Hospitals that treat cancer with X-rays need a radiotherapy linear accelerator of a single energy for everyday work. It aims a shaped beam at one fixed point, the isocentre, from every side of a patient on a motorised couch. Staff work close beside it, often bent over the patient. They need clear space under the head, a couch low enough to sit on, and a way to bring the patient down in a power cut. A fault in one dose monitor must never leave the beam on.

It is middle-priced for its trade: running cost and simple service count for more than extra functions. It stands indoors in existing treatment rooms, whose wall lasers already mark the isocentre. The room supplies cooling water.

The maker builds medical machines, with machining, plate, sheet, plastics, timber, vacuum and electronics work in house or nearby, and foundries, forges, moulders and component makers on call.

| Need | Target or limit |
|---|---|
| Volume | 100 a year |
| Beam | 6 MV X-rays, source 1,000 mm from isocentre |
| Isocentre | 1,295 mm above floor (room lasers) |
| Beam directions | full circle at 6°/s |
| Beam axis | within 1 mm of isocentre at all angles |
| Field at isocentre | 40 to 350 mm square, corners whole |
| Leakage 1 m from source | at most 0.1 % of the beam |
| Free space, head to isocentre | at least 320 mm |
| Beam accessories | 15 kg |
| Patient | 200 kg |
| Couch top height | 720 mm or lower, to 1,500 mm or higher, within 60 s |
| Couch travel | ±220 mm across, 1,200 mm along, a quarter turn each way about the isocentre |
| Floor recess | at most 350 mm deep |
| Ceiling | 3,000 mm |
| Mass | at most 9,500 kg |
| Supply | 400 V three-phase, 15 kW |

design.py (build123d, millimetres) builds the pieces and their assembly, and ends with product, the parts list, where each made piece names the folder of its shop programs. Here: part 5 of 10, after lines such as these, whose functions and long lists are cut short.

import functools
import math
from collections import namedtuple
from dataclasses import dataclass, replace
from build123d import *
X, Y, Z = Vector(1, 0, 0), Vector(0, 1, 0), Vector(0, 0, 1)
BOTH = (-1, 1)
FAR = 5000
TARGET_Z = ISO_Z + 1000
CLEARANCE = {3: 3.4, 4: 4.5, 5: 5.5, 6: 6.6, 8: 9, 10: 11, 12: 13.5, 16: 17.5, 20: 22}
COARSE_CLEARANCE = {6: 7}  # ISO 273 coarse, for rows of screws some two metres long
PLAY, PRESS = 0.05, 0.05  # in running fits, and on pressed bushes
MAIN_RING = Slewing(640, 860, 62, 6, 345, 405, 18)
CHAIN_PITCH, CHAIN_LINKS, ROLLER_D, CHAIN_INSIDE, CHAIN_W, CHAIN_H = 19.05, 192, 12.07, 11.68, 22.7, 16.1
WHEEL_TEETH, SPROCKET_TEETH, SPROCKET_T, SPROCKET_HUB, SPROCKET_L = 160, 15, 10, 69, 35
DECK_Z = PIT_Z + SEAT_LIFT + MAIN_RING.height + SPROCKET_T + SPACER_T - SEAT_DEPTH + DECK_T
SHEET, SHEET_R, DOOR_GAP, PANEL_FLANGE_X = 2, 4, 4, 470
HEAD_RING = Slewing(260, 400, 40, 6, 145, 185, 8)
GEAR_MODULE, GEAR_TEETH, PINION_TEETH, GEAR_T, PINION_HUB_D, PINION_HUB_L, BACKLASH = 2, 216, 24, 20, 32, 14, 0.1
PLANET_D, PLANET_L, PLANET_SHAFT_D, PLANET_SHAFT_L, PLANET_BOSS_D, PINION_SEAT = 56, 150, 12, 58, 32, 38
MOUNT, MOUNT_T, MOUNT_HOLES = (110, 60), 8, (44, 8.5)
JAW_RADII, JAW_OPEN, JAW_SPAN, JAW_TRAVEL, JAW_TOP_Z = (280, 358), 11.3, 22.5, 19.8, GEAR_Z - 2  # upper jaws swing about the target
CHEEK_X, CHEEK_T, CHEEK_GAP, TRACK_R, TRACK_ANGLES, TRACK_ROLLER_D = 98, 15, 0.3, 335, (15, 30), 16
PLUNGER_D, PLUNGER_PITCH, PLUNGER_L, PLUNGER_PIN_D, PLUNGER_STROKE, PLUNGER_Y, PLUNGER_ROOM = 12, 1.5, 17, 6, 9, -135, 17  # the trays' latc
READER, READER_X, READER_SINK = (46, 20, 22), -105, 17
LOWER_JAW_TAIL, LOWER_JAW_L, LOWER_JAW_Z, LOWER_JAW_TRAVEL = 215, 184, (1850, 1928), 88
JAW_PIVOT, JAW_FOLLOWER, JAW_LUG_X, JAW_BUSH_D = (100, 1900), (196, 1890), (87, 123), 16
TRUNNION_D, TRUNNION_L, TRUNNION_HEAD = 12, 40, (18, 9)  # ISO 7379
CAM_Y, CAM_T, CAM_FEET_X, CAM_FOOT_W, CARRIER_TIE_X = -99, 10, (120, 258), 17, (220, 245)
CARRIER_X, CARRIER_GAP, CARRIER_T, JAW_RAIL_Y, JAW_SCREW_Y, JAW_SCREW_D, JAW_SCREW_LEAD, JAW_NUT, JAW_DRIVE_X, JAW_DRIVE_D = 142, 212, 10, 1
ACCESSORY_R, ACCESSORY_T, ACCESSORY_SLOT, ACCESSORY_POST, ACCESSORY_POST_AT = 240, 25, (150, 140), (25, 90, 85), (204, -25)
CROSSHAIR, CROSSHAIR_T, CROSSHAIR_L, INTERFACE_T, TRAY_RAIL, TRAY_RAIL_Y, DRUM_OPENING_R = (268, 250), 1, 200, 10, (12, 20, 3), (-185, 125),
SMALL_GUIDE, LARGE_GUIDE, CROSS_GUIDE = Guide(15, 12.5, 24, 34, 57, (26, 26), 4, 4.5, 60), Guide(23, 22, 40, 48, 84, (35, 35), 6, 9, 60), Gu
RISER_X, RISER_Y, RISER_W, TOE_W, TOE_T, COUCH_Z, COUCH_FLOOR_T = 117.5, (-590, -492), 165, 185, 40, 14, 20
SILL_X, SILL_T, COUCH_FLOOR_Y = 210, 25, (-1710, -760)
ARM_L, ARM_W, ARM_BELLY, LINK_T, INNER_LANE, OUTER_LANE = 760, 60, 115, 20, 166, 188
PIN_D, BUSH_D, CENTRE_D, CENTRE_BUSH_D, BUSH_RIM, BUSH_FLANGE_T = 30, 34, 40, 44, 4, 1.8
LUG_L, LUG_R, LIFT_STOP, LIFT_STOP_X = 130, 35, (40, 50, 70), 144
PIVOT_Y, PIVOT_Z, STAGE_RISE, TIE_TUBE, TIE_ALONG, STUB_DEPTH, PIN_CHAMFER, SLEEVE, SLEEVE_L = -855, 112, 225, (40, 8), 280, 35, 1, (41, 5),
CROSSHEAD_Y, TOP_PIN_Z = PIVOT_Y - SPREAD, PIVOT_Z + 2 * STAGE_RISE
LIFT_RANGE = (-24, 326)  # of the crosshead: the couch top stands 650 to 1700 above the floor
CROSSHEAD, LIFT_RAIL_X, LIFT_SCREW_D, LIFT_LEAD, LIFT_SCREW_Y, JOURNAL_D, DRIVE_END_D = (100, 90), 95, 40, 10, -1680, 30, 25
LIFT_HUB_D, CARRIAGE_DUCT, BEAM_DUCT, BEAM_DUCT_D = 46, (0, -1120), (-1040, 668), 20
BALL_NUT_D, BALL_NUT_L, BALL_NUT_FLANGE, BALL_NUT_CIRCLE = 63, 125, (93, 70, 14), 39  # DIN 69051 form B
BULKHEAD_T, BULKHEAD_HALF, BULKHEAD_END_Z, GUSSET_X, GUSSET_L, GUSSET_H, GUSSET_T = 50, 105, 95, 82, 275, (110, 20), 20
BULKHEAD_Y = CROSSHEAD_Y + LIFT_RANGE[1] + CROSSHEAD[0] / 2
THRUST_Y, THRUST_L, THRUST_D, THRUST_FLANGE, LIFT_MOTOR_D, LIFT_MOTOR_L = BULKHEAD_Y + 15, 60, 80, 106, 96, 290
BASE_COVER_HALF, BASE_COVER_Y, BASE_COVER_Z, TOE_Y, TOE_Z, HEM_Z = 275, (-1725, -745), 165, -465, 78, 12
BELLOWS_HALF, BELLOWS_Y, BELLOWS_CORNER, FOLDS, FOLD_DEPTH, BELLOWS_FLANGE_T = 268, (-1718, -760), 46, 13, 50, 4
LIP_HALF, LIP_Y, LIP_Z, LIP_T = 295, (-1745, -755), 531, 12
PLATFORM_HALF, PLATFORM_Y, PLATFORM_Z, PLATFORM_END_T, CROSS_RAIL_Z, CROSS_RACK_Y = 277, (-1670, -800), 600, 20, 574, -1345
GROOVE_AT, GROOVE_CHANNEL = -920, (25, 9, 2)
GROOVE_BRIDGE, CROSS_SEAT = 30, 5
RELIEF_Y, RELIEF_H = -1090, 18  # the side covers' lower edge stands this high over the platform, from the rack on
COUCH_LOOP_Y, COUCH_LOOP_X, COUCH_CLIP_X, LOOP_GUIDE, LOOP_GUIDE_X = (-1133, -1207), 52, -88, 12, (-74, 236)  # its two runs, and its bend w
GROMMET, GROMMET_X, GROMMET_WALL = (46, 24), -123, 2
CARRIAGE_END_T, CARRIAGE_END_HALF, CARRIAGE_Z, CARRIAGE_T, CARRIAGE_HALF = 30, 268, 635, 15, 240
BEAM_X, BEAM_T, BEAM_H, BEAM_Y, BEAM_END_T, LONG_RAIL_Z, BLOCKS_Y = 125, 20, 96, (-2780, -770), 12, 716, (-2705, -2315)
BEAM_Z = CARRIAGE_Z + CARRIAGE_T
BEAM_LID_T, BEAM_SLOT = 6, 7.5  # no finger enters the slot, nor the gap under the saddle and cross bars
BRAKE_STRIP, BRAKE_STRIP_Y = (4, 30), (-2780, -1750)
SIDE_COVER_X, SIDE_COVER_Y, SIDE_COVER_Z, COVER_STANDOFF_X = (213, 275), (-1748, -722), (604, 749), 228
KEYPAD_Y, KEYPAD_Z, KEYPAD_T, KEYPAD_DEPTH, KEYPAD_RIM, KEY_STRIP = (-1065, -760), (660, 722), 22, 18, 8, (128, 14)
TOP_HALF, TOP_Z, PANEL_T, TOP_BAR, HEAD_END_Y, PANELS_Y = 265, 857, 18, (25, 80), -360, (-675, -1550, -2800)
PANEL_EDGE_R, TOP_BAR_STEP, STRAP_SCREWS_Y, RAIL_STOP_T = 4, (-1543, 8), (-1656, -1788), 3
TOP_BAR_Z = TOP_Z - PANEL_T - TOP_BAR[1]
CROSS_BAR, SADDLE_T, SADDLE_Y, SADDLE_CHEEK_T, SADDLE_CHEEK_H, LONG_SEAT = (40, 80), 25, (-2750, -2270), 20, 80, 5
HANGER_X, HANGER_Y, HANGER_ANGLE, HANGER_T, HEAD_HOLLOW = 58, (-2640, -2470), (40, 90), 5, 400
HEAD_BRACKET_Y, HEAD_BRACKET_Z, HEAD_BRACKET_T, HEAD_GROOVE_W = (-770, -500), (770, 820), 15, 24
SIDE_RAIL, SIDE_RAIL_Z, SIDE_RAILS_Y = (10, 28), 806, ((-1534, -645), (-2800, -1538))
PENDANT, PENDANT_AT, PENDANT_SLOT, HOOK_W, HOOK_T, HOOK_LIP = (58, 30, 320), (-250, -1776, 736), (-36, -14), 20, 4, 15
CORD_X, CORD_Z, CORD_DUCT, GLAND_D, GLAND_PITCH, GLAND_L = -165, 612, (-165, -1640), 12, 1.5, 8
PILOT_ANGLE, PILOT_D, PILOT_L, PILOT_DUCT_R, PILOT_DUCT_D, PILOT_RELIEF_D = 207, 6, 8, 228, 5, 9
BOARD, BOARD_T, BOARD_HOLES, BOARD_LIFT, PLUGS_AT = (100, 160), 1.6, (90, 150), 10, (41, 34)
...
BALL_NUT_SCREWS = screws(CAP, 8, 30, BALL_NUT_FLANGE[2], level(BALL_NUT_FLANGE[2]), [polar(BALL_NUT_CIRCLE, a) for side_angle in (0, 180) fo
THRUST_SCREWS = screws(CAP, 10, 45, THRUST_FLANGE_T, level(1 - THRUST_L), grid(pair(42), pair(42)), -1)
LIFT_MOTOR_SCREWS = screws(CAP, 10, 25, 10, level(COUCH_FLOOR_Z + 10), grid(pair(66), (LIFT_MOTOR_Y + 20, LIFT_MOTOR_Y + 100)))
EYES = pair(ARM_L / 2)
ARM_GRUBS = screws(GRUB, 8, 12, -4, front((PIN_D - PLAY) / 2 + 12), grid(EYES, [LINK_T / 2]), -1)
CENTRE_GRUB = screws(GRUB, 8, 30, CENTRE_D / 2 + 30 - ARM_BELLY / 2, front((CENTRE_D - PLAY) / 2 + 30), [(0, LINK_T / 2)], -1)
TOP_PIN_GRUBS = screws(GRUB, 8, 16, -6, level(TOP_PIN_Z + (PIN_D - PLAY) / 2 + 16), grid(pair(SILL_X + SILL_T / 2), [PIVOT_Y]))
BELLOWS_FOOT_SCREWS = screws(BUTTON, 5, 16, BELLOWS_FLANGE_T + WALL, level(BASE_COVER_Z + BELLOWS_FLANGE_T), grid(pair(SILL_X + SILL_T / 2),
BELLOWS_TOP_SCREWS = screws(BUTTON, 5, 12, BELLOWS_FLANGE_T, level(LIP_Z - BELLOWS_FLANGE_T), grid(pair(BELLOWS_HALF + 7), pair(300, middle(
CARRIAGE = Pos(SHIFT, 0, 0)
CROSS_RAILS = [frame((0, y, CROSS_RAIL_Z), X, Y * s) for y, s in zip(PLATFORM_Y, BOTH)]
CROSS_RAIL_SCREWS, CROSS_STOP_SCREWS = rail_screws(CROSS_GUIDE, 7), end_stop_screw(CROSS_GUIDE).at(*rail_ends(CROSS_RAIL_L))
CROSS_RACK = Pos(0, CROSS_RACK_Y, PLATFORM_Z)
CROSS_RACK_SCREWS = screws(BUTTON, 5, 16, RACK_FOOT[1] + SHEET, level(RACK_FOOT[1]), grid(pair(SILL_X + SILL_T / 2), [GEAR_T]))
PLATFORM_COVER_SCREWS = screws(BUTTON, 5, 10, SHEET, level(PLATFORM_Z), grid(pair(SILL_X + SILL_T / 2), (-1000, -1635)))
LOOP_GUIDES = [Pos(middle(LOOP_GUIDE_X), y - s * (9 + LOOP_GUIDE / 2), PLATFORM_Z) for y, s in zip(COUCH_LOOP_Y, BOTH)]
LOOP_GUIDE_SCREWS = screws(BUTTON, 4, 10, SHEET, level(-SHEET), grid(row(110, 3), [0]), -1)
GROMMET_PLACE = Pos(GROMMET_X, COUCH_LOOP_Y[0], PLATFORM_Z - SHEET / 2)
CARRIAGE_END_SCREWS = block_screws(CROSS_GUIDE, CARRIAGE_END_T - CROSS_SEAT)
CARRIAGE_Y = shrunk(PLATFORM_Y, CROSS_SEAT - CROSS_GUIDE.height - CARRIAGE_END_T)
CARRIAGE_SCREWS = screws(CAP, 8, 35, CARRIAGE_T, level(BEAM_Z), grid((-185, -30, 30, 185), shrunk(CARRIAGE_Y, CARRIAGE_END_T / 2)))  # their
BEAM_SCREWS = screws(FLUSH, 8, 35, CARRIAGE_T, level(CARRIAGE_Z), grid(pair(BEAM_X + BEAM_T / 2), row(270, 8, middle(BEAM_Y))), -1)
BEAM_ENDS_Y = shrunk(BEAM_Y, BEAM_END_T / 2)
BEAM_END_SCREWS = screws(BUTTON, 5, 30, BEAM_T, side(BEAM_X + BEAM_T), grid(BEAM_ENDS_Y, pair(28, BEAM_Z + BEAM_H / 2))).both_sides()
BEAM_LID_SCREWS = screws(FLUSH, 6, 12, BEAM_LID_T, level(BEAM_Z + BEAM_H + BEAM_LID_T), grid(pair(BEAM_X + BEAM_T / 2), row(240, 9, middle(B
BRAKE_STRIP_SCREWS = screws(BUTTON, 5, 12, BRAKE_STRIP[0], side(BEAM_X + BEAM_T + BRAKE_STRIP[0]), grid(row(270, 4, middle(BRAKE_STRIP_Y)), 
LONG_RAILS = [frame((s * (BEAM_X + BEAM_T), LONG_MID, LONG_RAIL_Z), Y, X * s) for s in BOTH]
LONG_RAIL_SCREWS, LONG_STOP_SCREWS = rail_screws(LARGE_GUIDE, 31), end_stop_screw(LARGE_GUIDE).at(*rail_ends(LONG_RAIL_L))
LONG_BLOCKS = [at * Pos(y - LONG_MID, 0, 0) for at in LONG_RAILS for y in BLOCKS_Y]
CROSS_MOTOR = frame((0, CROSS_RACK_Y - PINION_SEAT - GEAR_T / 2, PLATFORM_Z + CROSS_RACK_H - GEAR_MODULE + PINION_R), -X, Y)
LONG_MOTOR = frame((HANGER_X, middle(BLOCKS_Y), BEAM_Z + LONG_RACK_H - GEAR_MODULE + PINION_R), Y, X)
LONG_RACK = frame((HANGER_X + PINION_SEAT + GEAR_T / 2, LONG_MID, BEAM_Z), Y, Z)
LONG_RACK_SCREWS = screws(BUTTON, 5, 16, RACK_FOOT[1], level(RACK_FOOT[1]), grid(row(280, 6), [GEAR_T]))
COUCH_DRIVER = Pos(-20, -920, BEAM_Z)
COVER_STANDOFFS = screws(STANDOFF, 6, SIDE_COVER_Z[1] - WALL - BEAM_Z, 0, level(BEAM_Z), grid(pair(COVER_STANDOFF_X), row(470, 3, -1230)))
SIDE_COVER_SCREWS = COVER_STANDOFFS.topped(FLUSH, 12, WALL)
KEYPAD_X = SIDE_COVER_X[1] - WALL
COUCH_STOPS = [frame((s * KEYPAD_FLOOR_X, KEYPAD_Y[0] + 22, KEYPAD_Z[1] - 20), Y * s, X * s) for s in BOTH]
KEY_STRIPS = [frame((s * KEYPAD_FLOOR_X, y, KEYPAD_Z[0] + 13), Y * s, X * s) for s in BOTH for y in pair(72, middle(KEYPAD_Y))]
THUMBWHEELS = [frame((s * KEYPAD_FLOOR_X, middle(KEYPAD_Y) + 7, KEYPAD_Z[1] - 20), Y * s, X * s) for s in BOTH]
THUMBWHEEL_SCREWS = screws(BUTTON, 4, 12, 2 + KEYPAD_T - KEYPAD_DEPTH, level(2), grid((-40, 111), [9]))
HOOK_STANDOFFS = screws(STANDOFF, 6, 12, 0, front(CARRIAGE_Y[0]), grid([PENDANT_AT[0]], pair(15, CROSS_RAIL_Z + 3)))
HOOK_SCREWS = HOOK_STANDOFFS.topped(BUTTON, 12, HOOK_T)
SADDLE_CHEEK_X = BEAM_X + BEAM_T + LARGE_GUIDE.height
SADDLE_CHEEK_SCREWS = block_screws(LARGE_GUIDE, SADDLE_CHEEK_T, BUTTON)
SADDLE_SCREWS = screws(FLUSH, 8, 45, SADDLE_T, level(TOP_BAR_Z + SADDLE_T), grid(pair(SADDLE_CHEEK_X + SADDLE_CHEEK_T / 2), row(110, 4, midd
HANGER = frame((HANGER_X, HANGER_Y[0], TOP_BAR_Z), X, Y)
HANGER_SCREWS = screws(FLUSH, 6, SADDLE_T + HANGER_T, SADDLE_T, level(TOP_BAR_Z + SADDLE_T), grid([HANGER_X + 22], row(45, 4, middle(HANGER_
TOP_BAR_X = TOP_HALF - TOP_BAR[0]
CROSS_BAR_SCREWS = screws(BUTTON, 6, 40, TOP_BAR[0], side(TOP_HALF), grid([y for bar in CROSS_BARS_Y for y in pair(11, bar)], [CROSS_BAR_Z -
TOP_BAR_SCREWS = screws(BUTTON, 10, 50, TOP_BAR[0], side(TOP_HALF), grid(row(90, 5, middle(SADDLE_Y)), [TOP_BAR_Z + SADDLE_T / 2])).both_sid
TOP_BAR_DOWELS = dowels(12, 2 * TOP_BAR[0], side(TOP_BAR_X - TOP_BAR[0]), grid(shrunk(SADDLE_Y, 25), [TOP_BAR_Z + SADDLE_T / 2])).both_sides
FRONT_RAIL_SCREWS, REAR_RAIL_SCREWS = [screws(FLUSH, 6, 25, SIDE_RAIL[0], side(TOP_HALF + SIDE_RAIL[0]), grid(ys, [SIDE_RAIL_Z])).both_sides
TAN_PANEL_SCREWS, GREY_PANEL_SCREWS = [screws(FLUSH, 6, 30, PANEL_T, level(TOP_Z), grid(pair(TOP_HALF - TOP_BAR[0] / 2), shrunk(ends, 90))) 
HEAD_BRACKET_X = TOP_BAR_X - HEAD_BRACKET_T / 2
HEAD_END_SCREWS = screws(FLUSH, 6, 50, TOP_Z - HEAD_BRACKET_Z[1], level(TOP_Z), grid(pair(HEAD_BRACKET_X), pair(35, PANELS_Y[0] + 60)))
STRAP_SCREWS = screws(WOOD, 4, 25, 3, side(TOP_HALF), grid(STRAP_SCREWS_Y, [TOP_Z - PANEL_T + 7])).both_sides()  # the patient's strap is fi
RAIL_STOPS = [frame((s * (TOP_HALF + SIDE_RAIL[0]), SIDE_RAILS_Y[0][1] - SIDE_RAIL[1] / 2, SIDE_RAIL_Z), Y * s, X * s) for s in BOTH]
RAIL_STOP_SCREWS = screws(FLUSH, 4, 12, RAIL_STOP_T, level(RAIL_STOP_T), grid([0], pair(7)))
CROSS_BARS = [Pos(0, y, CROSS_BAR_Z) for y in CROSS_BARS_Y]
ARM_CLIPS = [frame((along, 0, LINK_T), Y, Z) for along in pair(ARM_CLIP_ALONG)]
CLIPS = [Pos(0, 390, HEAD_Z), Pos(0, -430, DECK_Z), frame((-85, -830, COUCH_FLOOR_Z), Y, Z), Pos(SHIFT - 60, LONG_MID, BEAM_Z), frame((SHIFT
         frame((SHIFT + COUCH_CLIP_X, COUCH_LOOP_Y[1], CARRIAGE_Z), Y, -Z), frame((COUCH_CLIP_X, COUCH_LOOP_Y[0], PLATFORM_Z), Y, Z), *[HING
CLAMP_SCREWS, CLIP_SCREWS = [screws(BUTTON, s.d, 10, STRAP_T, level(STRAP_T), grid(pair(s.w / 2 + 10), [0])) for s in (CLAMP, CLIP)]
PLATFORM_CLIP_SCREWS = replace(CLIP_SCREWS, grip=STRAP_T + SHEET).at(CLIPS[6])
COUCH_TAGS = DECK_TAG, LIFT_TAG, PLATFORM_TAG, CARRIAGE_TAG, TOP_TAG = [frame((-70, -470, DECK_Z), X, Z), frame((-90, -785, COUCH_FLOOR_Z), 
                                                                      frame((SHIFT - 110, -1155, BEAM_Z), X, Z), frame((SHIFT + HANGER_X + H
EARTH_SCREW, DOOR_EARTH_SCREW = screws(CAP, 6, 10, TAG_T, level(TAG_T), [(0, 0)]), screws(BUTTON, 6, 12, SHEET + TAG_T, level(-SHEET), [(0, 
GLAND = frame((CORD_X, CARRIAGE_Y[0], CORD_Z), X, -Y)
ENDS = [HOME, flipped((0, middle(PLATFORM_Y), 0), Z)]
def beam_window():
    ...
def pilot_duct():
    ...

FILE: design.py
def make_lower_jaw():
    """It hangs on two trunnions near its face, and the cam tilts it as it travels, so that the face always points at the target."""
    face = [((TARGET_Z - z) * math.tan(math.radians(JAW_OPEN)), z) for z in LOWER_JAW_Z]
    with BuildPart() as jaw:
        with BuildSketch(front(LOWER_JAW_L / 2)):
            add(outline([*face, *grid([LOWER_JAW_TAIL], LOWER_JAW_Z[::-1])]))
        extrude(amount=LOWER_JAW_L)
        tap(TRUNNIONS, FOLLOWER_STUD)
    return jaw.part


def follower_at(travel):
    """Where a lower jaw's follower must be for its face to point at the target."""
    pivot = PIVOT_POINT - X * travel
    behind = (PIVOT_POINT - Z * TARGET_Z).dot(X.rotate(Axis.Y, -JAW_OPEN))
    ray = pivot - Z * TARGET_Z
    edge = math.degrees(math.atan2(ray.X, -ray.Z) - math.asin(behind / ray.length))
    return pivot + (FOLLOWER_POINT - PIVOT_POINT).rotate(Axis.Y, JAW_OPEN - edge)


def make_jaw_cam():
    """It bridges the carrier's tie; the lower jaw's follower runs in its sloping slot."""
    (a, b), (c, d) = [pair(CAM_FOOT_W / 2, x) for x in CAM_FEET_X]
    start, end, arch = FOLLOWER_POINT, follower_at(LOWER_JAW_TRAVEL), CARRIER_Z + CARRIER_T + 4
    with BuildPart() as cam:
        with BuildSketch(front(CAM_Y + CAM_T / 2)):
            add(outline([(a, JAW_DECK_Z), (b, JAW_DECK_Z), (b, arch, 3), (c, arch, 3), (c, JAW_DECK_Z), (d, JAW_DECK_Z), (d, arch + 18, 10), (start.X + 14, start.Z + 20, 15), (end.X - 19, end.Z + 13, 8), (end.X - 19, end.Z - 18, 8), (a, CARRIER_Z, 5)]))
            with Locations(((start.X + end.X) / 2, (start.Z + end.Z) / 2)):
                SlotCenterToCenter((start - end).length + 4, TRACK_ROLLER_D + 2 * PLAY, rotation=(start - end).get_angle(X), mode=Mode.SUBTRACT)
        extrude(amount=CAM_T)
        tap(CAM_SCREWS)
    return cam.part


def make_jaw_lug():
    (x, z), (near, far), sole = JAW_PIVOT, JAW_LUG_X, CARRIER_Z + CARRIER_T
    r = x - near
    with BuildPart() as lug:
        with BuildSketch(front(LINK_T / 2)):
            add(outline([(near, sole), (far, sole), (x + r, z + r, r - 3), (near, z + r, r - 3)]))
            add(disc(JAW_BUSH_D / 2, x, z), mode=Mode.SUBTRACT)
        extrude(amount=LINK_T)
        tap(LOWER_JAW_SCREWS)
    return lug.part


def make_jaw_bush():
    return flanged_bush(TRUNNION_D, JAW_BUSH_D)


def make_jaw_trunnion():
    """Its shoulder stands on z = 0."""
    with BuildPart() as screw:
        add([rod((0, 0, 0), -Z, TRUNNIONS.d, TRUNNIONS.length), rod((0, 0, 0), Z, TRUNNION_D - PLAY / 2, TRUNNION_L), rod((0, 0, TRUNNION_L), Z, *TRUNNION_HEAD)])
        with BuildSketch(level(TRUNNION_L + TRUNNION_HEAD[1])):
            RegularPolygon(3, 6, major_radius=False)
        extrude(amount=-5, mode=Mode.SUBTRACT)
    return screw.part


def make_jaw_carrier():
    """A fork; the jaw's tail sinks between its arms."""
    reach = JAW_RAIL_Y + SMALL_GUIDE.block_w / 2 + 3
    with BuildPart() as carrier:
        with BuildSketch(level(CARRIER_Z)):
            add([rect((JAW_LUG_X[0] - 1, CARRIER_TIE_X[1]), pair(reach), 6), rect(pair(JAW_NUT[0] / 2 + 2, CARRIER_X), (0, JAW_SCREW_Y + JAW_NUT[1] / 2 + 1), 6)])
            add(rect((0, CARRIER_TIE_X[0]), pair(CARRIER_GAP / 2), 4), mode=Mode.SUBTRACT)
        extrude(amount=CARRIER_T)
        clear(CARRIER_SCREWS.at(*JAW_BLOCKS), LOWER_JAW_SCREWS.at(*JAW_LUGS))
        tap(JAW_NUT_SCREWS, through=CARRIER_T)
    return carrier.part


def make_jaw_drive_angle():
    foot, height, t = DRIVE_ANGLE
    with BuildPart() as angle:
        with BuildSketch(front(JAW_SCREW_Y + DRIVE_ANGLE_W / 2)), Locations((JAW_DRIVE_X, JAW_DECK_Z)):
            Polygon((0, 0), (foot, 0), (foot, t), (t, t), (t, height), (0, height), align=None)
        extrude(amount=DRIVE_ANGLE_W)
        add(JAW_DRIVE * rod((0, 0, 0), Z, JAW_SCREW_D + 4, t), mode=Mode.SUBTRACT)
        clear(DRIVE_FACE_SCREWS.at(JAW_DRIVE), DRIVE_ANGLE_SCREWS)
    return angle.part


def make_crosshair():
    """A clear window; the field lamp throws its engraved cross on the patient. It is centred in its wide holes from below, through the accessory frame."""
    with BuildPart() as window:
        with BuildSketch(level(INTERFACE_Z - CROSSHAIR_T)):
            RectangleRounded(*CROSSHAIR, 10)
            add([disc(CLEARANCE[CROSSHAIR_SCREWS.d + 1] / 2, p.X, p.Y) for p, _ in CROSSHAIR_SCREWS.seats], mode=Mode.SUBTRACT)
        extrude(amount=CROSSHAIR_T)
        with Locations((0, 0, INTERFACE_Z)), PolarLocations(0, 2, angular_range=180):
            Box(CROSSHAIR_L, TICK_W, 2 * TICK_W, mode=Mode.SUBTRACT)
    return window.part


def make_interface_plate():
    """Its hole for the pilot lamp's lead is wider than those above and below, so that the lead stays off the steel."""
    with BuildPart() as plate:
        with BuildSketch(level(INTERFACE_Z)):
            Circle(ACCESSORY_R)
            add([beam_window(), disc(PILOT_RELIEF_D / 2, *PILOT_DUCT)], mode=Mode.SUBTRACT)
        extrude(amount=INTERFACE_T)
        ream(ACCESSORY_DOWELS)
        tap(CROSSHAIR_SCREWS, through=INTERFACE_T)
        clear(UPPER_RING_SCREWS)
    return plate.part


def accessory_section():
    """A ring, open toward the couch, where wedges and block trays slide in; their latch stands in the step of its left horn, and their reader in the notch of its back."""
    half, back = ACCESSORY_SLOT
    return disc(ACCESSORY_R, seam=-90) - rect(pair(half), (-FAR, back), 12) - rect((-FAR, PLUNGER_X), (-FAR, PLUNGER_Y + PLUNGER_ROOM), 6) - rect(pair(READER[0] / 2 + 7, READER_X), (0, back + READER[2]), 6)


def make_upper_accessory_ring():
    with BuildPart() as slot:
        with BuildSketch(level(UPPER_RING_Z)):
            add(accessory_section())
        extrude(amount=ACCESSORY_T)
        add([through(pilot_duct()), PILOT_LAMP * drilling(PILOT_D, ACCESSORY_R - PILOT_DUCT_R + 3), PLUNGERS[0] * rod((0, 0, 0), -Z, PLUNGER_D, PLUNGER_L)], mode=Mode.SUBTRACT)
        clear(UPPER_RING_SCREWS, sunk=9)
        ream(ACCESSORY_DOWELS)
        tap(POST_SCREWS.at(*ACCESSORY_POSTS), through=ACCESSORY_T)
        tap(TRAY_RAIL_SCREWS.at(*TRAY_RAILS[:2]), READER_SCREWS.at(READERS[0]))
    return slot.part


def make_lower_accessory_ring():
    with BuildPart() as slot:
        with BuildSketch(level(LOWER_RING_Z)):
            add(accessory_section())
        extrude(amount=ACCESSORY_T)
        add(PLUNGERS[1] * rod((0, 0, 0), -Z, PLUNGER_D, PLUNGER_L), mode=Mode.SUBTRACT)
        clear(POST_SCREWS.at(*ACCESSORY_POSTS), sunk=9)
        tap(TRAY_RAIL_SCREWS.at(*TRAY_RAILS[2:]), READER_SCREWS.at(READERS[1]))
    return slot.part


def make_accessory_post():
    with BuildPart() as post:
        Box(*ACCESSORY_POST, align=(Align.CENTER, Align.CENTER, Align.MIN))
        clear(POST_SCREWS)
    return post.part


def make_tray_rail():
    depth, width, t = TRAY_RAIL
    with BuildPart() as rail:
        with BuildSketch(side(-extent(TRAY_RAIL_Y) / 2)):
            add(rect(pair(width / 2), (0, depth)))
            add(rect(pair(width / 2 - t), (t, depth)), mode=Mode.SUBTRACT)
        extrude(amount=extent(TRAY_RAIL_Y))
        add(rod((PLUNGER_Y - middle(TRAY_RAIL_Y), 0, 0), Z, PLUNGER_D + 0.5, t), mode=Mode.SUBTRACT)
        clear(TRAY_RAIL_SCREWS)
    return rail.part


# ---------------------------------------------------------------- couch base and lift


def make_couch_riser():
    with BuildPart() as riser:
        with BuildSketch(level(DECK_Z)):
            add(rect(pair(RISER_W / 2), RISER_Y, 8))
        extrude(amount=COUCH_Z - DECK_Z)
        clear(RISER_SCREWS)
    return riser.part


def make_couch_toe():
    with BuildPart() as toe:
        with BuildSketch(level(COUCH_Z)):
            add(rect(pair(TOE_W / 2), (COUCH_FLOOR_Y[1], RISER_Y[1])))
        extrude(amount=TOE_T)
        clear(RISER_SCREWS)
    return toe.part

def make_couch_floor():
    with BuildPart() as floor:
        with BuildSketch(level(COUCH_Z)):
            add(rect(pair(SILL_X), COUCH_FLOOR_Y))
        extrude(amount=COUCH_FLOOR_T)
        tap(LIFT_RAIL_SCREWS.at(*LIFT_RAILS), LIFT_MOTOR_SCREWS, CLIP_SCREWS.at(CLIPS[2]), EARTH_SCREW.at(LIFT_TAG), through=COUCH_FLOOR_T)
    return floor.part


def make_couch_sill():
    (rear, near), toe, top = COUCH_FLOOR_Y, TOE_Z - WALL - 4, BASE_COVER_Z - WALL
    with BuildPart() as sill:
        with BuildSketch(side(SILL_X)):
            add(outline([(rear, COUCH_Z), (RISER_Y[1] - 60, COUCH_Z), (RISER_Y[1] - 60, toe), (near, toe), (near - 30, top), (rear + 15, top), (rear, top - 15)]))
            add(disc(BUSH_D / 2, PIVOT_Y, PIVOT_Z), mode=Mode.SUBTRACT)
        extrude(amount=SILL_T)
        tap(BELLOWS_FOOT_SCREWS)
    return sill.part


def make_crosshead():
    """The ball screw pulls it along two rails, and it pushes the feet of the inner arms."""
    into = CROSSHEAD_PLACE
    with BuildPart() as block:
        with Locations((0, 0, COUCH_FLOOR_Z + LARGE_GUIDE.height - PIVOT_Z)):
            Box(2 * INNER_LANE - 0.4, *CROSSHEAD, align=(Align.CENTER, Align.CENTER, Align.MIN))
        add(rod((0, -CROSSHEAD[0], 0), Y, BALL_NUT_D + 1, 2 * CROSSHEAD[0]), mode=Mode.SUBTRACT)
        add([frame(X * s * INNER_LANE, Y, X * s) * drilling(PIN_D, STUB_DEPTH + 1) for s in BOTH], mode=Mode.SUBTRACT)
        clear(CROSSHEAD_SCREWS.within(into))
        tap(BALL_NUT_SCREWS.at(BALL_NUT).within(into))
        tap_to_shaft(CROSSHEAD_GRUBS.within(into))
    return block.part


def make_pivot_lug():
    """With the sill it forks the foot of an outer arm."""
    with BuildPart() as lug:
        with BuildSketch(side(INNER_LANE)):
            add(outline([(PIVOT_Y - LUG_L / 2, COUCH_FLOOR_Z), (PIVOT_Y + LUG_L / 2, COUCH_FLOOR_Z), (PIVOT_Y + LUG_R, PIVOT_Z + LUG_R, 25), (PIVOT_Y - LUG_R, PIVOT_Z + LUG_R, 25)]))
            add(disc(BUSH_D / 2, PIVOT_Y, PIVOT_Z), mode=Mode.SUBTRACT)
        extrude(amount=LINK_T)
    return lug.part


def make_lift_stop():
    """A pair of them takes the crosshead's whole thrust at the low end of its way."""
    with BuildPart() as stop:
        Box(*LIFT_STOP, align=(Align.CENTER, Align.CENTER, Align.MIN))
    return stop.part


def make_lift_bulkhead():
    """Welded to the floor and both sills. The thrust bearing's flange presses on it, and it stops the crosshead at the high end."""
    top = PIVOT_Z + THRUST_FLANGE / 2 + 2
    with BuildPart() as wall:
        with BuildSketch(front(BULKHEAD_Y + BULKHEAD_T)):
            add(outline(mirrored([(SILL_X, COUCH_FLOOR_Z), (SILL_X, BULKHEAD_END_Z), (BULKHEAD_HALF + 15, BULKHEAD_END_Z, 10), (BULKHEAD_HALF, top, 15)])))
            add(disc(THRUST_D / 2 + 2, 0, PIVOT_Z), mode=Mode.SUBTRACT)
        extrude(amount=BULKHEAD_T)
        tap(THRUST_SCREWS.at(THRUST))
    return wall.part


def make_lift_gusset():
    """Two keep the bulkhead square to the screw."""
    with BuildPart() as gusset:
        with BuildSketch(side(GUSSET_X)), Locations((BULKHEAD_Y + BULKHEAD_T, COUCH_FLOOR_Z)):
            Polygon((0, 0), (GUSSET_L, 0), (GUSSET_L, GUSSET_H[1]), (0, GUSSET_H[0]), align=None)
        extrude(amount=GUSSET_T)
    return gusset.part


def arm_section(eye, centre):
    """Deepest at the centre shaft, where it bends most."""
    taper, tip = math.asin((ARM_BELLY - ARM_W) / ARM_L), (ARM_L + ARM_W) / 2
    belly = ARM_BELLY / 2 / math.cos(taper)
    end = belly - tip * math.tan(taper)
    return outline(mirrored([(0, -belly, ARM_BELLY / 2), (tip, -end, ARM_W / 2), (tip, end, ARM_W / 2), (0, belly, ARM_BELLY / 2)])) - [disc(centre / 2), *[disc(eye / 2, x) for x in EYES]]


def make_outer_arm():
    """Set screws hold it to its shafts."""
    with BuildPart() as arm:
        with BuildSketch():
            add(arm_section(PIN_D, CENTRE_D))
        extrude(amount=LINK_T)
        tap_to_shaft(ARM_GRUBS, CENTRE_GRUB)
    return arm.part


def make_inner_arm():
    """It turns on the shafts in three bushes. The upper left one carries the cables' clips."""
    with BuildPart() as arm:
        with BuildSketch():
            add(arm_section(BUSH_D, CENTRE_BUSH_D))
        extrude(amount=LINK_T)
        tap(CLIP_SCREWS.at(*ARM_CLIPS))
    return arm.part


def make_arm_tie():
    with BuildPart() as tie:
        with BuildSketch():
            Circle(TIE_TUBE[0] / 2)
            Circle(TIE_TUBE[0] / 2 - TIE_TUBE[1], mode=Mode.SUBTRACT)
        extrude(amount=INNER_LANE, both=True)
    return tie.part


def pin(length, d=PIN_D):
    with BuildPart() as shaft:
        Cylinder((d - PLAY) / 2, length)
        chamfer(shaft.edges().filter_by(GeomType.CIRCLE), PIN_CHAMFER)
    return shaft.part


def make_scissor_shaft():
    return pin(2 * (OUTER_LANE + LINK_T))


def make_centre_shaft():
    return pin(2 * (OUTER_LANE + LINK_T), CENTRE_D)


def make_platform_shaft():
    return pin(2 * (SILL_X + SILL_T))


STUB_L, PIVOT_PIN_L = STUB_DEPTH + LINK_T - 1, SILL_X + SILL_T - INNER_LANE


def make_stub_pin():
    return pin(STUB_L)


def make_pivot_pin():
    return pin(PIVOT_PIN_L)


def make_pivot_sleeve():
    with BuildPart() as sleeve:
        with BuildSketch():
            Circle(SLEEVE[0] / 2)
            Circle(SLEEVE[0] / 2 - SLEEVE[1], mode=Mode.SUBTRACT)
        extrude(amount=SLEEVE_L)
    return sleeve.part


PLATFORM_INSIDE_Y, GROOVE_Z = shrunk(PLATFORM_Y, PLATFORM_END_T), PLATFORM_Z - SHEET - GROOVE_CHANNEL[1]


def make_platform_side():
    """The upper arms turn in its eye and slide in its slot."""
    with BuildPart() as beam:
        with BuildSketch(side(SILL_X)):
            add(rect(PLATFORM_INSIDE_Y, (LIP_Z, PLATFORM_Z - SHEET)))
            add([disc(PIN_D / 2, PIVOT_Y, TOP_PIN_Z), rect(pair(GROOVE_CHANNEL[0] / 2 + 0.2, GROOVE_AT), (GROOVE_Z, PLATFORM_Z))], mode=Mode.SUBTRACT)
            with Locations((LIFT_MID, TOP_PIN_Z)):
                SlotCenterToCenter(extent(LIFT_RANGE) + 4, BUSH_D + 0.4, mode=Mode.SUBTRACT)
        extrude(amount=SILL_T)
        tap(CROSS_RACK_SCREWS.at(CROSS_RACK), PLATFORM_COVER_SCREWS)
        tap_to_shaft(TOP_PIN_GRUBS)
    return beam.part


def make_platform_channel():
    """It lines the groove across the platform's cover."""
    width, depth, t = GROOVE_CHANNEL
    with BuildPart() as channel:
        with BuildSketch(side(0)):
            add(rect(pair(width / 2), (0, depth)))
            add(rect(pair(width / 2 - t), (t, depth)), mode=Mode.SUBTRACT)
        extrude(amount=PLATFORM_HALF - SHEET_R, both=True)
    return channel.part


def make_platform_end():
    """Both are faced after welding, so that their rails lie parallel."""
    with BuildPart() as end:
        with BuildSketch(front(PLATFORM_Y[1])):
            add(outline(mirrored([(PLATFORM_HALF - SHEET - 0.5, LIP_Z + LIP_T), (PLATFORM_HALF - SHEET - 0.5, PLATFORM_Z - SHEET, 4)])))
        extrude(amount=PLATFORM_END_T)
        tap(CROSS_RAIL_SCREWS.at(CROSS_RAILS[1]), through=PLATFORM_END_T)
        tap(EARTH_SCREW.at(PLATFORM_TAG).within(ENDS[1]))
    return end.part


def make_platform_lip():
    with BuildPart() as lip:
        with BuildSketch(level(LIP_Z)):
            add(rect(pair(LIP_HALF), LIP_Y, 45))
            add(rect(pair(SILL_X + SILL_T), PLATFORM_INSIDE_Y), mode=Mode.SUBTRACT)
        extrude(amount=LIP_T)
        tap(BELLOWS_TOP_SCREWS, through=LIP_T)
    return lip.part


PLATFORM_COVER_PROFILE = [(PLATFORM_HALF, LIP_Z + LIP_T + 0.5), (PLATFORM_HALF, PLATFORM_Z, SHEET_R), (-PLATFORM_HALF, PLATFORM_Z, SHEET_R), (-PLATFORM_HALF, LIP_Z + LIP_T + 0.5)]
GROOVE_EDGES = pair(GROOVE_CHANNEL[0] / 2 - GROOVE_CHANNEL[2], GROOVE_AT)


def make_platform_cover():
    with BuildPart() as cover:
        with BuildSketch(front(PLATFORM_Y[1])):
            add(folded(PLATFORM_COVER_PROFILE, SHEET))
        extrude(amount=extent(PLATFORM_Y))
        with BuildSketch(Plane(GROMMET_PLACE)):
            SlotOverall(*GROMMET)
        extrude(amount=SHEET, both=True, mode=Mode.SUBTRACT)
        add([span((s * GROOVE_BRIDGE / 2, s * FAR), GROOVE_EDGES, (GROOVE_Z, FAR)) for s in BOTH], mode=Mode.SUBTRACT)
        clear(CROSS_RACK_SCREWS.at(CROSS_RACK), PLATFORM_COVER_SCREWS, PLATFORM_CLIP_SCREWS, LOOP_GUIDE_SCREWS.at(*LOOP_GUIDES))
    return cover.part


def make_loop_guide():
    """The carriage's cables roll between two of them."""
    with BuildPart() as bar:
        Box(extent(LOOP_GUIDE_X), LOOP_GUIDE, LOOP_GUIDE, align=(Align.CENTER, Align.CENTER, Align.MIN))
        tap(LOOP_GUIDE_SCREWS, through=LOOP_GUIDE)
    return bar.part


def make_platform_grommet():
    with BuildPart() as grommet:
        for grow, half, mode in ((GROMMET_WALL, SHEET, Mode.ADD), (GROMMET_WALL, SHEET / 2, Mode.SUBTRACT), (0, SHEET, Mode.ADD), (-GROMMET_WALL, SHEET, Mode.SUBTRACT)):
            with BuildSketch():
                SlotOverall(*[size + 2 * grow for size in GROMMET])
            extrude(amount=half, both=True, mode=mode)
    return grommet.part


def octagon(half, ys, corner, r=0):
    near, far = ys
    return outline(mirrored([(half - corner, near, r), (half, near + corner, r), (half, far - corner, r), (half - corner, far, r)]))


@functools.cache
def base_cover_body(wall):
    def tub(inset, z, wall):
        return level(z) * rect(pair(BASE_COVER_HALF - inset), shrunk(BASE_COVER_Y, inset), 30 - inset)

    def toe(inset, z, wall):
        half, tip = BASE_COVER_HALF - 3 - inset, TOE_Y - inset
        return level(z) * outline(mirrored([(half - 50 + 0.6 * inset, tip, 30 - inset), (half, tip - 50 + 0.6 * inset, 30 - inset), (half, BASE_COVER_Y[1] - 100)])[::-1])

    start = HEM_Z - TRIM
    return (skin(tub, [(-9, start), (0, BASE_COVER_Z, 9), (20, BASE_COVER_Z)], wall) + skin(toe, [(-5, start), (0, TOE_Z, 9), (20, TOE_Z)], wall)).solid()


def base_cover_opening():
    return rect(pair(SILL_X + 1), shrunk(BELLOWS_Y, FOLD_DEPTH - 15), 20)


def make_couch_base_cover():
    with BuildPart() as cover:
        add(base_cover_body(0) & span(z=(HEM_Z, FAR)))
        add([base_cover_body(WALL), Solid.extrude(level(BASE_COVER_Z + 1) * base_cover_opening(), -2 * WALL * Z)], mode=Mode.SUBTRACT)
        clear(BELLOWS_FOOT_SCREWS)
    return cover.part


# ---------------------------------------------------------------- couch carriage and top


def block_seat():
    """Open below; its top edge is the shoulder that rests on the guide's block."""
    return front(CARRIAGE_Y[0] + CARRIAGE_END_T) * rect(pair(CROSS_GUIDE.block_l / 2 + 8), (LIP_Z, CROSS_RAIL_Z + CROSS_GUIDE.block_w / 2), 7)


def make_carriage_end():
    low, shoulder, half = LIP_Z + LIP_T + 2, SIDE_COVER_Z[0] - 2, SIDE_COVER_X[0] - 3
    with BuildPart() as end:
        with BuildSketch(front(CARRIAGE_Y[0] + CARRIAGE_END_T)):
            add(outline(mirrored([(CARRIAGE_END_HALF, low, 6), (CARRIAGE_END_HALF, shoulder, 6), (half, shoulder, 6), (half, CARRIAGE_Z)])))
        extrude(amount=CARRIAGE_END_T)
        extrude(block_seat(), CROSS_SEAT, mode=Mode.SUBTRACT)
        add(GLAND * rod((0, 0, 0), -Z, GLAND_D, CARRIAGE_END_T), mode=Mode.SUBTRACT)
        clear(CARRIAGE_END_SCREWS.at(CROSS_RAILS[0]))
        tap(CARRIAGE_SCREWS, HOOK_STANDOFFS)
    return end.part


def make_carriage_floor():
    """Wide under the carriage, narrow under the beam's tail; the lateral drive hangs in its window."""
    face, tail = CROSS_MOTOR.position.Y, BEAM_X + BEAM_T
    rear, near = CARRIAGE_Y
    with BuildPart() as floor:
        with BuildSketch(level(CARRIAGE_Z)):
            add(outline(mirrored([(tail, BEAM_Y[0]), (tail, rear, 10), (CARRIAGE_HALF, rear, 10), (CARRIAGE_HALF, near, 10)])))
            add([rect(pair(PLANET_D / 2 + 4), (face - PLANET_L - 50, face + 10), 4), rect(pair(MOUNT[0] / 2 + 8), (face, face + 160), 4), disc(35, *CARRIAGE_DUCT), disc(12, *CORD_DUCT)], mode=Mode.SUBTRACT)
        extrude(amount=CARRIAGE_T)
        clear(CARRIAGE_SCREWS, BEAM_SCREWS)
        tap(LONG_RACK_SCREWS.at(LONG_RACK), COVER_STANDOFFS, BOARD_STANDOFFS.at(COUCH_DRIVER), CLIP_SCREWS.at(CLIPS[3], CLIPS[5]).within(CARRIAGE), EARTH_SCREW.at(CARRIAGE_TAG).within(CARRIAGE), through=CARRIAGE_T)
        tap(MOUNT_SCREWS.at(CROSS_MOTOR))
    return floor.part


def make_beam_side():
    with BuildPart() as bar:
        with BuildSketch(side(BEAM_X)):
            add(rect(BEAM_Y, (BEAM_Z, BEAM_Z + BEAM_H)))
            add(disc(BEAM_DUCT_D / 2, *BEAM_DUCT), mode=Mode.SUBTRACT)
        extrude(amount=BEAM_T)
        clear(BEAM_END_SCREWS)
        tap(LONG_RAIL_SCREWS.at(*LONG_RAILS), BRAKE_STRIP_SCREWS, through=BEAM_T)
        tap(BEAM_SCREWS, BEAM_LID_SCREWS)
    return bar.part


def make_beam_end():
    with BuildPart() as end:
        with Locations((0, 0, BEAM_Z + BEAM_H / 2)):
            Box(2 * BEAM_X, BEAM_END_T, BEAM_H)
        tap(BEAM_END_SCREWS.at(Pos(0, -BEAM_ENDS_Y[0], 0)))
    return end.part


def beam_lid(s):
    """The two close the beam over its rack, but for the slot that the motor's hanger runs in."""
    with BuildPart() as lid:
        with BuildSketch(level(BEAM_Z + BEAM_H)):
            add(rect((HANGER_X + (HANGER_T + s * BEAM_SLOT) / 2, s * (BEAM_X + BEAM_T)), BEAM_Y, 2))
        extrude(amount=BEAM_LID_T)
        clear(BEAM_LID_SCREWS, sizes=COARSE_CLEARANCE)
    return lid.part


def make_left_beam_lid():
    return beam_lid(-1)


def make_right_beam_lid():
    return beam_lid(1)


def make_brake_strip():
    """The brake in the top's gearmotor does the holding; no pad bears on this strip."""
    with BuildPart() as band:
        with BuildSketch(side(BEAM_X + BEAM_T)):
            add(rect(BRAKE_STRIP_Y, (CARRIAGE_Z, CARRIAGE_Z + BRAKE_STRIP[1])))
        extrude(amount=BRAKE_STRIP[0])
        clear(BRAKE_STRIP_SCREWS)
    return band.part


@functools.cache
def side_cover_body(wall):
    (inner, outer), (low, high) = SIDE_COVER_X, SIDE_COVER_Z
    (rear, near), start = shrunk(SIDE_COVER_Y, wall), inner - 3 * TRIM
    with BuildPart() as body:
        with BuildSketch(level(low - 5)):
            add(outline([(start, rear - 2), (outer - wall, rear + 1, 28 - wall), (outer - wall, near - 1, 28 - wall), (start, near + 2)]))
        extrude(amount=high - low + 10)
        for z, way, x in ((high - wall, 1, COVER_STANDOFF_X + 6), (low + wall, -1, inner)):
            split(bisect_by=Plane((x, 0, z), z_dir=(math.tan(math.radians(COVER_DRAFT)), 0, way)), keep=Keep.BOTTOM)
        fillet([e for e in body.edges() if e.center().X > start + 1 and abs((e % 0).Z) < 0.1], 8 - wall)
    return body.part


def keypad_window():
    return rect(KEYPAD_Y, KEYPAD_Z, 6)


def rack_notch():
    """It passes over the rack and over the loop of the carriage's cables."""
    return rect((CROSS_RACK_Y - GEAR_T / 2 - 4, RELIEF_Y), (PLATFORM_Z - 10, PLATFORM_Z + RELIEF_H), 9)


@functools.cache
def make_right_side_cover():
    with BuildPart() as cover:
        add(side_cover_body(0) & span(x=(SIDE_COVER_X[0], FAR)))
        add([side_cover_body(WALL), *[through(side(0) * opening) for opening in (keypad_window(), rack_notch())]], mode=Mode.SUBTRACT)
        clear(SIDE_COVER_SCREWS)
    return cover.part


def make_left_side_cover():
    with BuildPart() as cover:
        add(make_right_side_cover().mirror(Plane.YZ))
    return cover.part


@functools.cache
def keypad_tray():
    """A tray, bonded behind the cover's window."""
    with BuildPart() as tray:
        with BuildSketch(side(KEYPAD_X)):
            add(rect(shrunk(KEYPAD_Y, -KEYPAD_RIM), shrunk(KEYPAD_Z, -KEYPAD_RIM), 6))
        extrude(amount=-KEYPAD_T)
        extrude(side(KEYPAD_X) * keypad_window(), -KEYPAD_DEPTH, mode=Mode.SUBTRACT)
        add([at * rod((0, 0, 1), -Z, d, KEYPAD_T) for at, d in ((COUCH_STOPS[1], 16.2), (KEY_STRIPS[2], 7), (KEY_STRIPS[3], 7), (THUMBWHEELS[1], 7))], mode=Mode.SUBTRACT)
    return tray.part


def make_right_keypad():
    with BuildPart() as tray:
        add(keypad_tray())
        clear(THUMBWHEEL_SCREWS.at(THUMBWHEELS[1]))
    return tray.part


def make_left_keypad():
    with BuildPart() as tray:
        add(keypad_tray().mirror(Plane.YZ))
        clear(THUMBWHEEL_SCREWS.at(THUMBWHEELS[0]))
    return tray.part


HOOK_Y, HOOK_Z = CARRIAGE_Y[0] - HOOK_STANDOFFS.length, PENDANT_AT[2] + PENDANT_SLOT[1]
HOOK_PROFILE = [(HOOK_Y, CROSS_RAIL_Z - 22), (HOOK_Y, HOOK_Z, 2 * HOOK_T), (PENDANT_AT[1] - 22, HOOK_Z, HOOK_T), (PENDANT_AT[1] - 22, HOOK_Z + HOOK_LIP)]


def make_pendant_hook():
    with BuildPart() as hook:
        with BuildSketch(side(PENDANT_AT[0] - HOOK_W / 2)):
            add(folded(HOOK_PROFILE, HOOK_T))
        extrude(amount=HOOK_W)
        clear(HOOK_SCREWS)
    return hook.part


def make_saddle():
    with BuildPart() as saddle:
        with BuildSketch(level(TOP_BAR_Z)):
            add(rect(pair(TOP_BAR_X), SADDLE_Y))
        extrude(amount=SADDLE_T)
        clear(SADDLE_SCREWS, HANGER_SCREWS)
        tap(TOP_BAR_SCREWS)
        ream(TOP_BAR_DOWELS, blind=True)
    return saddle.part


def long_seat():
    """The top bears on the front block by its upper shoulder, and hangs under the rear block by its lower one."""
    return side(SADDLE_CHEEK_X) * rect(shrunk(BLOCKS_Y, -60), pair((LARGE_GUIDE.block_w + PLAY) / 2, LONG_RAIL_Z), 10)


def make_saddle_cheek():
    with BuildPart() as cheek:
        with BuildSketch(side(SADDLE_CHEEK_X - LONG_SEAT)):
            add(rect(shrunk(BLOCKS_Y, -40), (TOP_BAR_Z - SADDLE_CHEEK_H, TOP_BAR_Z)))
        extrude(amount=LONG_SEAT + SADDLE_CHEEK_T)
        extrude(long_seat(), -LONG_SEAT, mode=Mode.SUBTRACT)
        clear(SADDLE_CHEEK_SCREWS.at(*LONG_BLOCKS))
        tap(SADDLE_SCREWS)
    return cheek.part

def make_motor_hanger():
    """An angle under the saddle; its long leg reaches down through the beam's slot."""
    (flange, leg), t = HANGER_ANGLE, HANGER_T
    with BuildPart() as hanger:
        with BuildSketch():
            Polygon((0, 0), (flange, 0), (flange, t), (t, t), (t, leg), (0, leg), align=None)
        extrude(amount=extent(HANGER_Y))
        add(HANGER.inverse() * LONG_MOTOR * rod((0, 0, 0), Z, PLANET_BOSS_D + 0.5, t), mode=Mode.SUBTRACT)
        clear(HANGER_MOTOR_SCREWS.at(LONG_MOTOR).within(HANGER))
        tap(HANGER_SCREWS.within(HANGER), *[s.within(CARRIAGE * HANGER) for s in (CLIP_SCREWS.at(CLIPS[4]), EARTH_SCREW.at(TOP_TAG))], through=t)
    return hanger.part


def make_top_bar():
    """Its lower edge steps up where it overhangs the side covers."""
    (near, _, far), (step, rise), top = PANELS_Y, TOP_BAR_STEP, TOP_Z - PANEL_T
    with BuildPart() as bar:
        with BuildSketch(side(TOP_BAR_X)):
            add(outline([(far, TOP_BAR_Z), (step, TOP_BAR_Z), (step, TOP_BAR_Z + rise, 6), (near, TOP_BAR_Z + rise), (near, top), (far, top)]))
        extrude(amount=TOP_BAR[0])
        clear(CROSS_BAR_SCREWS, TOP_BAR_SCREWS)
        ream(TOP_BAR_DOWELS)
        tap(FRONT_RAIL_SCREWS, REAR_RAIL_SCREWS, through=TOP_BAR[0])
        tap(TAN_PANEL_SCREWS, GREY_PANEL_SCREWS)
    return bar.part


def make_head_bracket():
    """Welded inside each top bar; the head end lies on them."""
    (root, tip), (low, high) = HEAD_BRACKET_Y, HEAD_BRACKET_Z
    with BuildPart() as bracket:
        with BuildSketch(side(HEAD_BRACKET_X)):
            Polygon((root, low), (HEAD_END_RAMP[0][0], low), (tip, high - 8), (tip, high), (root, high), align=None)
        extrude(amount=HEAD_BRACKET_T / 2, both=True)
        tap(HEAD_END_SCREWS)
    return bracket.part


def make_cross_bar():
    with BuildPart() as bar:
        Box(2 * TOP_BAR_X, *CROSS_BAR)
        tap(CROSS_BAR_SCREWS.within(CROSS_BARS[0]))
    return bar.part


def side_rail(ends, fixing, *tapped):
    with BuildPart() as rail:
        with BuildSketch(side(TOP_HALF)):
            add(rect(ends, pair(SIDE_RAIL[1] / 2, SIDE_RAIL_Z)))
        extrude(amount=SIDE_RAIL[0])
        clear(fixing)
        tap(*tapped, through=SIDE_RAIL[0])
    return rail.part


def make_front_side_rail():
    return side_rail(SIDE_RAILS_Y[0], FRONT_RAIL_SCREWS, RAIL_STOP_SCREWS.at(RAIL_STOPS[1]))


def make_rear_side_rail():
    return side_rail(SIDE_RAILS_Y[1], REAR_RAIL_SCREWS)


def make_rail_stop():
    """It keeps clamps from sliding off the side rail's end."""
    with BuildPart() as stop:
        with BuildSketch():
            RectangleRounded(SIDE_RAIL[1], SIDE_RAIL[1], 2)
        extrude(amount=RAIL_STOP_T)
        clear(RAIL_STOP_SCREWS)
    return stop.part


def couch_panel(ends, fixing):
    with BuildPart() as panel:
        with BuildSketch(level(TOP_Z - PANEL_T)):
            add(rect(pair(TOP_HALF), shrunk(ends, 0.5), 5))
        extrude(amount=PANEL_T)
        fillet(panel.faces().sort_by(Axis.Z)[-1].edges(), PANEL_EDGE_R)
        clear(fixing)
    return panel.part


def make_treatment_panel():
    return couch_panel(PANELS_Y[1::-1], TAN_PANEL_SCREWS)


def make_foot_panel():
    blank = couch_panel(PANELS_Y[:0:-1], GREY_PANEL_SCREWS)
    pilot = turned([(0, 1), (0, -STRAP_SCREWS.length - 3), (1.5, -STRAP_SCREWS.length - 2), (1.5, 1.5 - STRAP_SCREWS.d), (STRAP_SCREWS.d + 1, 1)])
    with BuildPart() as panel:
        add(blank)
        add([at * pilot for at in STRAP_SCREWS.places], mode=Mode.SUBTRACT)
    return panel.part


HEAD_END_Z = (TOP_BAR_Z + TOP_BAR_STEP[1], TOP_Z - PANEL_T - 4)
HEAD_END_RAMP = [(PANELS_Y[0] + 90, HEAD_END_Z[0]), (HEAD_END_Y - 90, HEAD_END_Z[1], 30), (HEAD_END_Y, HEAD_END_Z[1])]


def head_end_plan():
    return outline(mirrored([(TOP_HALF, PANELS_Y[0]), (TOP_HALF, HEAD_END_Y, 60)]))


def bracket_grooves():
    return [level(HEAD_BRACKET_Z[1]) * rect(pair(HEAD_GROOVE_W / 2, x), (PANELS_Y[0] - 12, HEAD_BRACKET_Y[1] + 40), 10) for x in pair(HEAD_BRACKET_X - 3)]


def head_hollow():
    return level(HEAD_END_Z[1]) * rect(pair(HEAD_HOLLOW / 2), (PANELS_Y[0] - 24, HEAD_END_Y - 50), 12)


def make_head_end():
    """Its underside rises toward the tip, so that the gantry clears it. Between its cheeks it is as thin as its tip, for the beam to pass."""
    foot_z = HEAD_END_Z[0]
    with BuildPart() as end:
        with BuildSketch(level(foot_z)):
            add(head_end_plan())
        extrude(amount=TOP_Z - foot_z)
        fillet(end.faces().sort_by(Axis.Z)[-1].edges(), PANEL_EDGE_R)
        add(through(side(0) * outline([*HEAD_END_RAMP, (HEAD_END_Y, foot_z)])), mode=Mode.SUBTRACT)
        extrude(bracket_grooves(), foot_z - HEAD_BRACKET_Z[1], mode=Mode.SUBTRACT)
        extrude(head_hollow(), foot_z - HEAD_END_Z[1], mode=Mode.SUBTRACT)
        clear(HEAD_END_SCREWS)
    return end.part


# ---------------------------------------------------------------- boards


def bare_board():
    with BuildPart() as board:
        with BuildSketch():
            Rectangle(*BOARD)
            with GridLocations(*BOARD_HOLES, 2, 2):
                Circle(1.6, mode=Mode.SUBTRACT)
        extrude(amount=BOARD_T)
    return board.part


def make_driver_board():
    """Three H-bridges, each with its brake output and inputs for two potentiometers and the limit switches."""
    return bare_board()


def make_dose_board():
    """One for each ion chamber, with an integrator for each half of its collector."""
    return bare_board()


def make_interlock_board():
    """The stop loop holds its two relays in, and both contactors."""
    return bare_board()


# ---------------------------------------------------------------- bought bearings, guides and drives


def slewing_ring(size, inner):
    """One of its rings; the row of rollers is drawn as a ridge on the inner one."""
    pitch, mid, ridge = (size.bore + size.outside) / 4, size.height / 2, size.height / 6
    if inner:
        return turned([(size.bore / 2, size.step), (pitch - 0.5, size.step), (pitch - 0.5, mid - ridge), (pitch + ridge - 0.5, mid), (pitch - 0.5, mid + ridge), (pitch - 0.5, size.height), (size.bore / 2, size.height)])
    top, ridge = size.height - size.step, ridge + 0.1
    return turned([(pitch, 0), (size.outside / 2, 0), (size.outside / 2, top), (pitch, top), (pitch, mid + ridge - 0.5), (pitch + ridge - 0.5, mid), (pitch, mid - ridge + 0.5)])


def make_main_outer_ring():
    with BuildPart() as race:
        add(slewing_ring(MAIN_RING, False))
        clear(RING_SCREWS, sunk=22)
    return race.part


def make_main_inner_ring():
    with BuildPart() as race:
        add(slewing_ring(MAIN_RING, True))
        tap(HUB_SCREWS, through=MAIN_RING.height)
        ream(HUB_DOWELS, blind=True)
    return race.part


def make_head_outer_ring():
    with BuildPart() as race:
        add(slewing_ring(HEAD_RING, False))
        clear(HEAD_RING_SCREWS.within(HEAD_BEARING), sunk=11)
        ream(HEAD_DOWELS.within(HEAD_BEARING), blind=True)
    return race.part


def make_head_inner_ring():
    with BuildPart() as race:
        add(slewing_ring(HEAD_RING, True))
        clear(GEAR_SCREWS.within(HEAD_BEARING), SHORT_GEAR_SCREWS.within(HEAD_BEARING), sunk=11)
        ream(GEAR_DOWELS.within(HEAD_BEARING), blind=True)
    return race.part


def make_chain():
    """Its plates are drawn as two bands."""
    slope, run = math.radians(CHAIN_SLOPE), CENTRES * math.cos(math.radians(CHAIN_SLOPE)) / CHAIN_PITCH

    def loop(grow):
        ends = [[Vector(x, 0) + Vector(math.sin(slope), s * math.cos(slope)) * (r + grow) for s in BOTH] for x, r in ((0, WHEEL_R), (CENTRES, SPROCKET_R))]
        arcs = [Edge.make_three_point_arc(a, far, b) for (a, b), far in zip(ends, ((-WHEEL_R - grow, 0), (CENTRES + SPROCKET_R + grow, 0)))]
        return Face(Wire(arcs + [Edge.make_line(a, b) for a, b in zip(*ends)]))

    def roller(k):
        wrap, heading = SPROCKET_TEETH * (0.5 - slope / math.pi), Vector(math.cos(slope), -math.sin(slope))
        if k < run:
            return Vector(*polar(WHEEL_R, WHEEL_PHASE)) + heading * k * CHAIN_PITCH
        if k < run + wrap:
            return Vector(CENTRES, 0) + Vector(*polar(SPROCKET_R, SPROCKET_PHASE - k * 360 / SPROCKET_TEETH))
        if k < 2 * run + wrap:
            return Vector(*polar(WHEEL_R, -WHEEL_PHASE)) + Vector(heading.X, -heading.Y) * (2 * run + wrap - k) * CHAIN_PITCH
        return Vector(*polar(WHEEL_R, WHEEL_PHASE + (CHAIN_LINKS - k) * 360 / WHEEL_TEETH))

    band = loop(CHAIN_H / 2) - loop(-CHAIN_H / 2)
    with BuildPart() as chain:
        add([Solid.extrude(level(CHAIN_Z + s * CHAIN_INSIDE / 2) * band.faces()[0], Z * s * (CHAIN_W - CHAIN_INSIDE - 3) / 2) for s in BOTH])
        add([rod(roller(k) + Z * (CHAIN_Z - CHAIN_W / 2), Z, ROLLER_D, CHAIN_W) for k in range(CHAIN_LINKS)])
    return chain.part
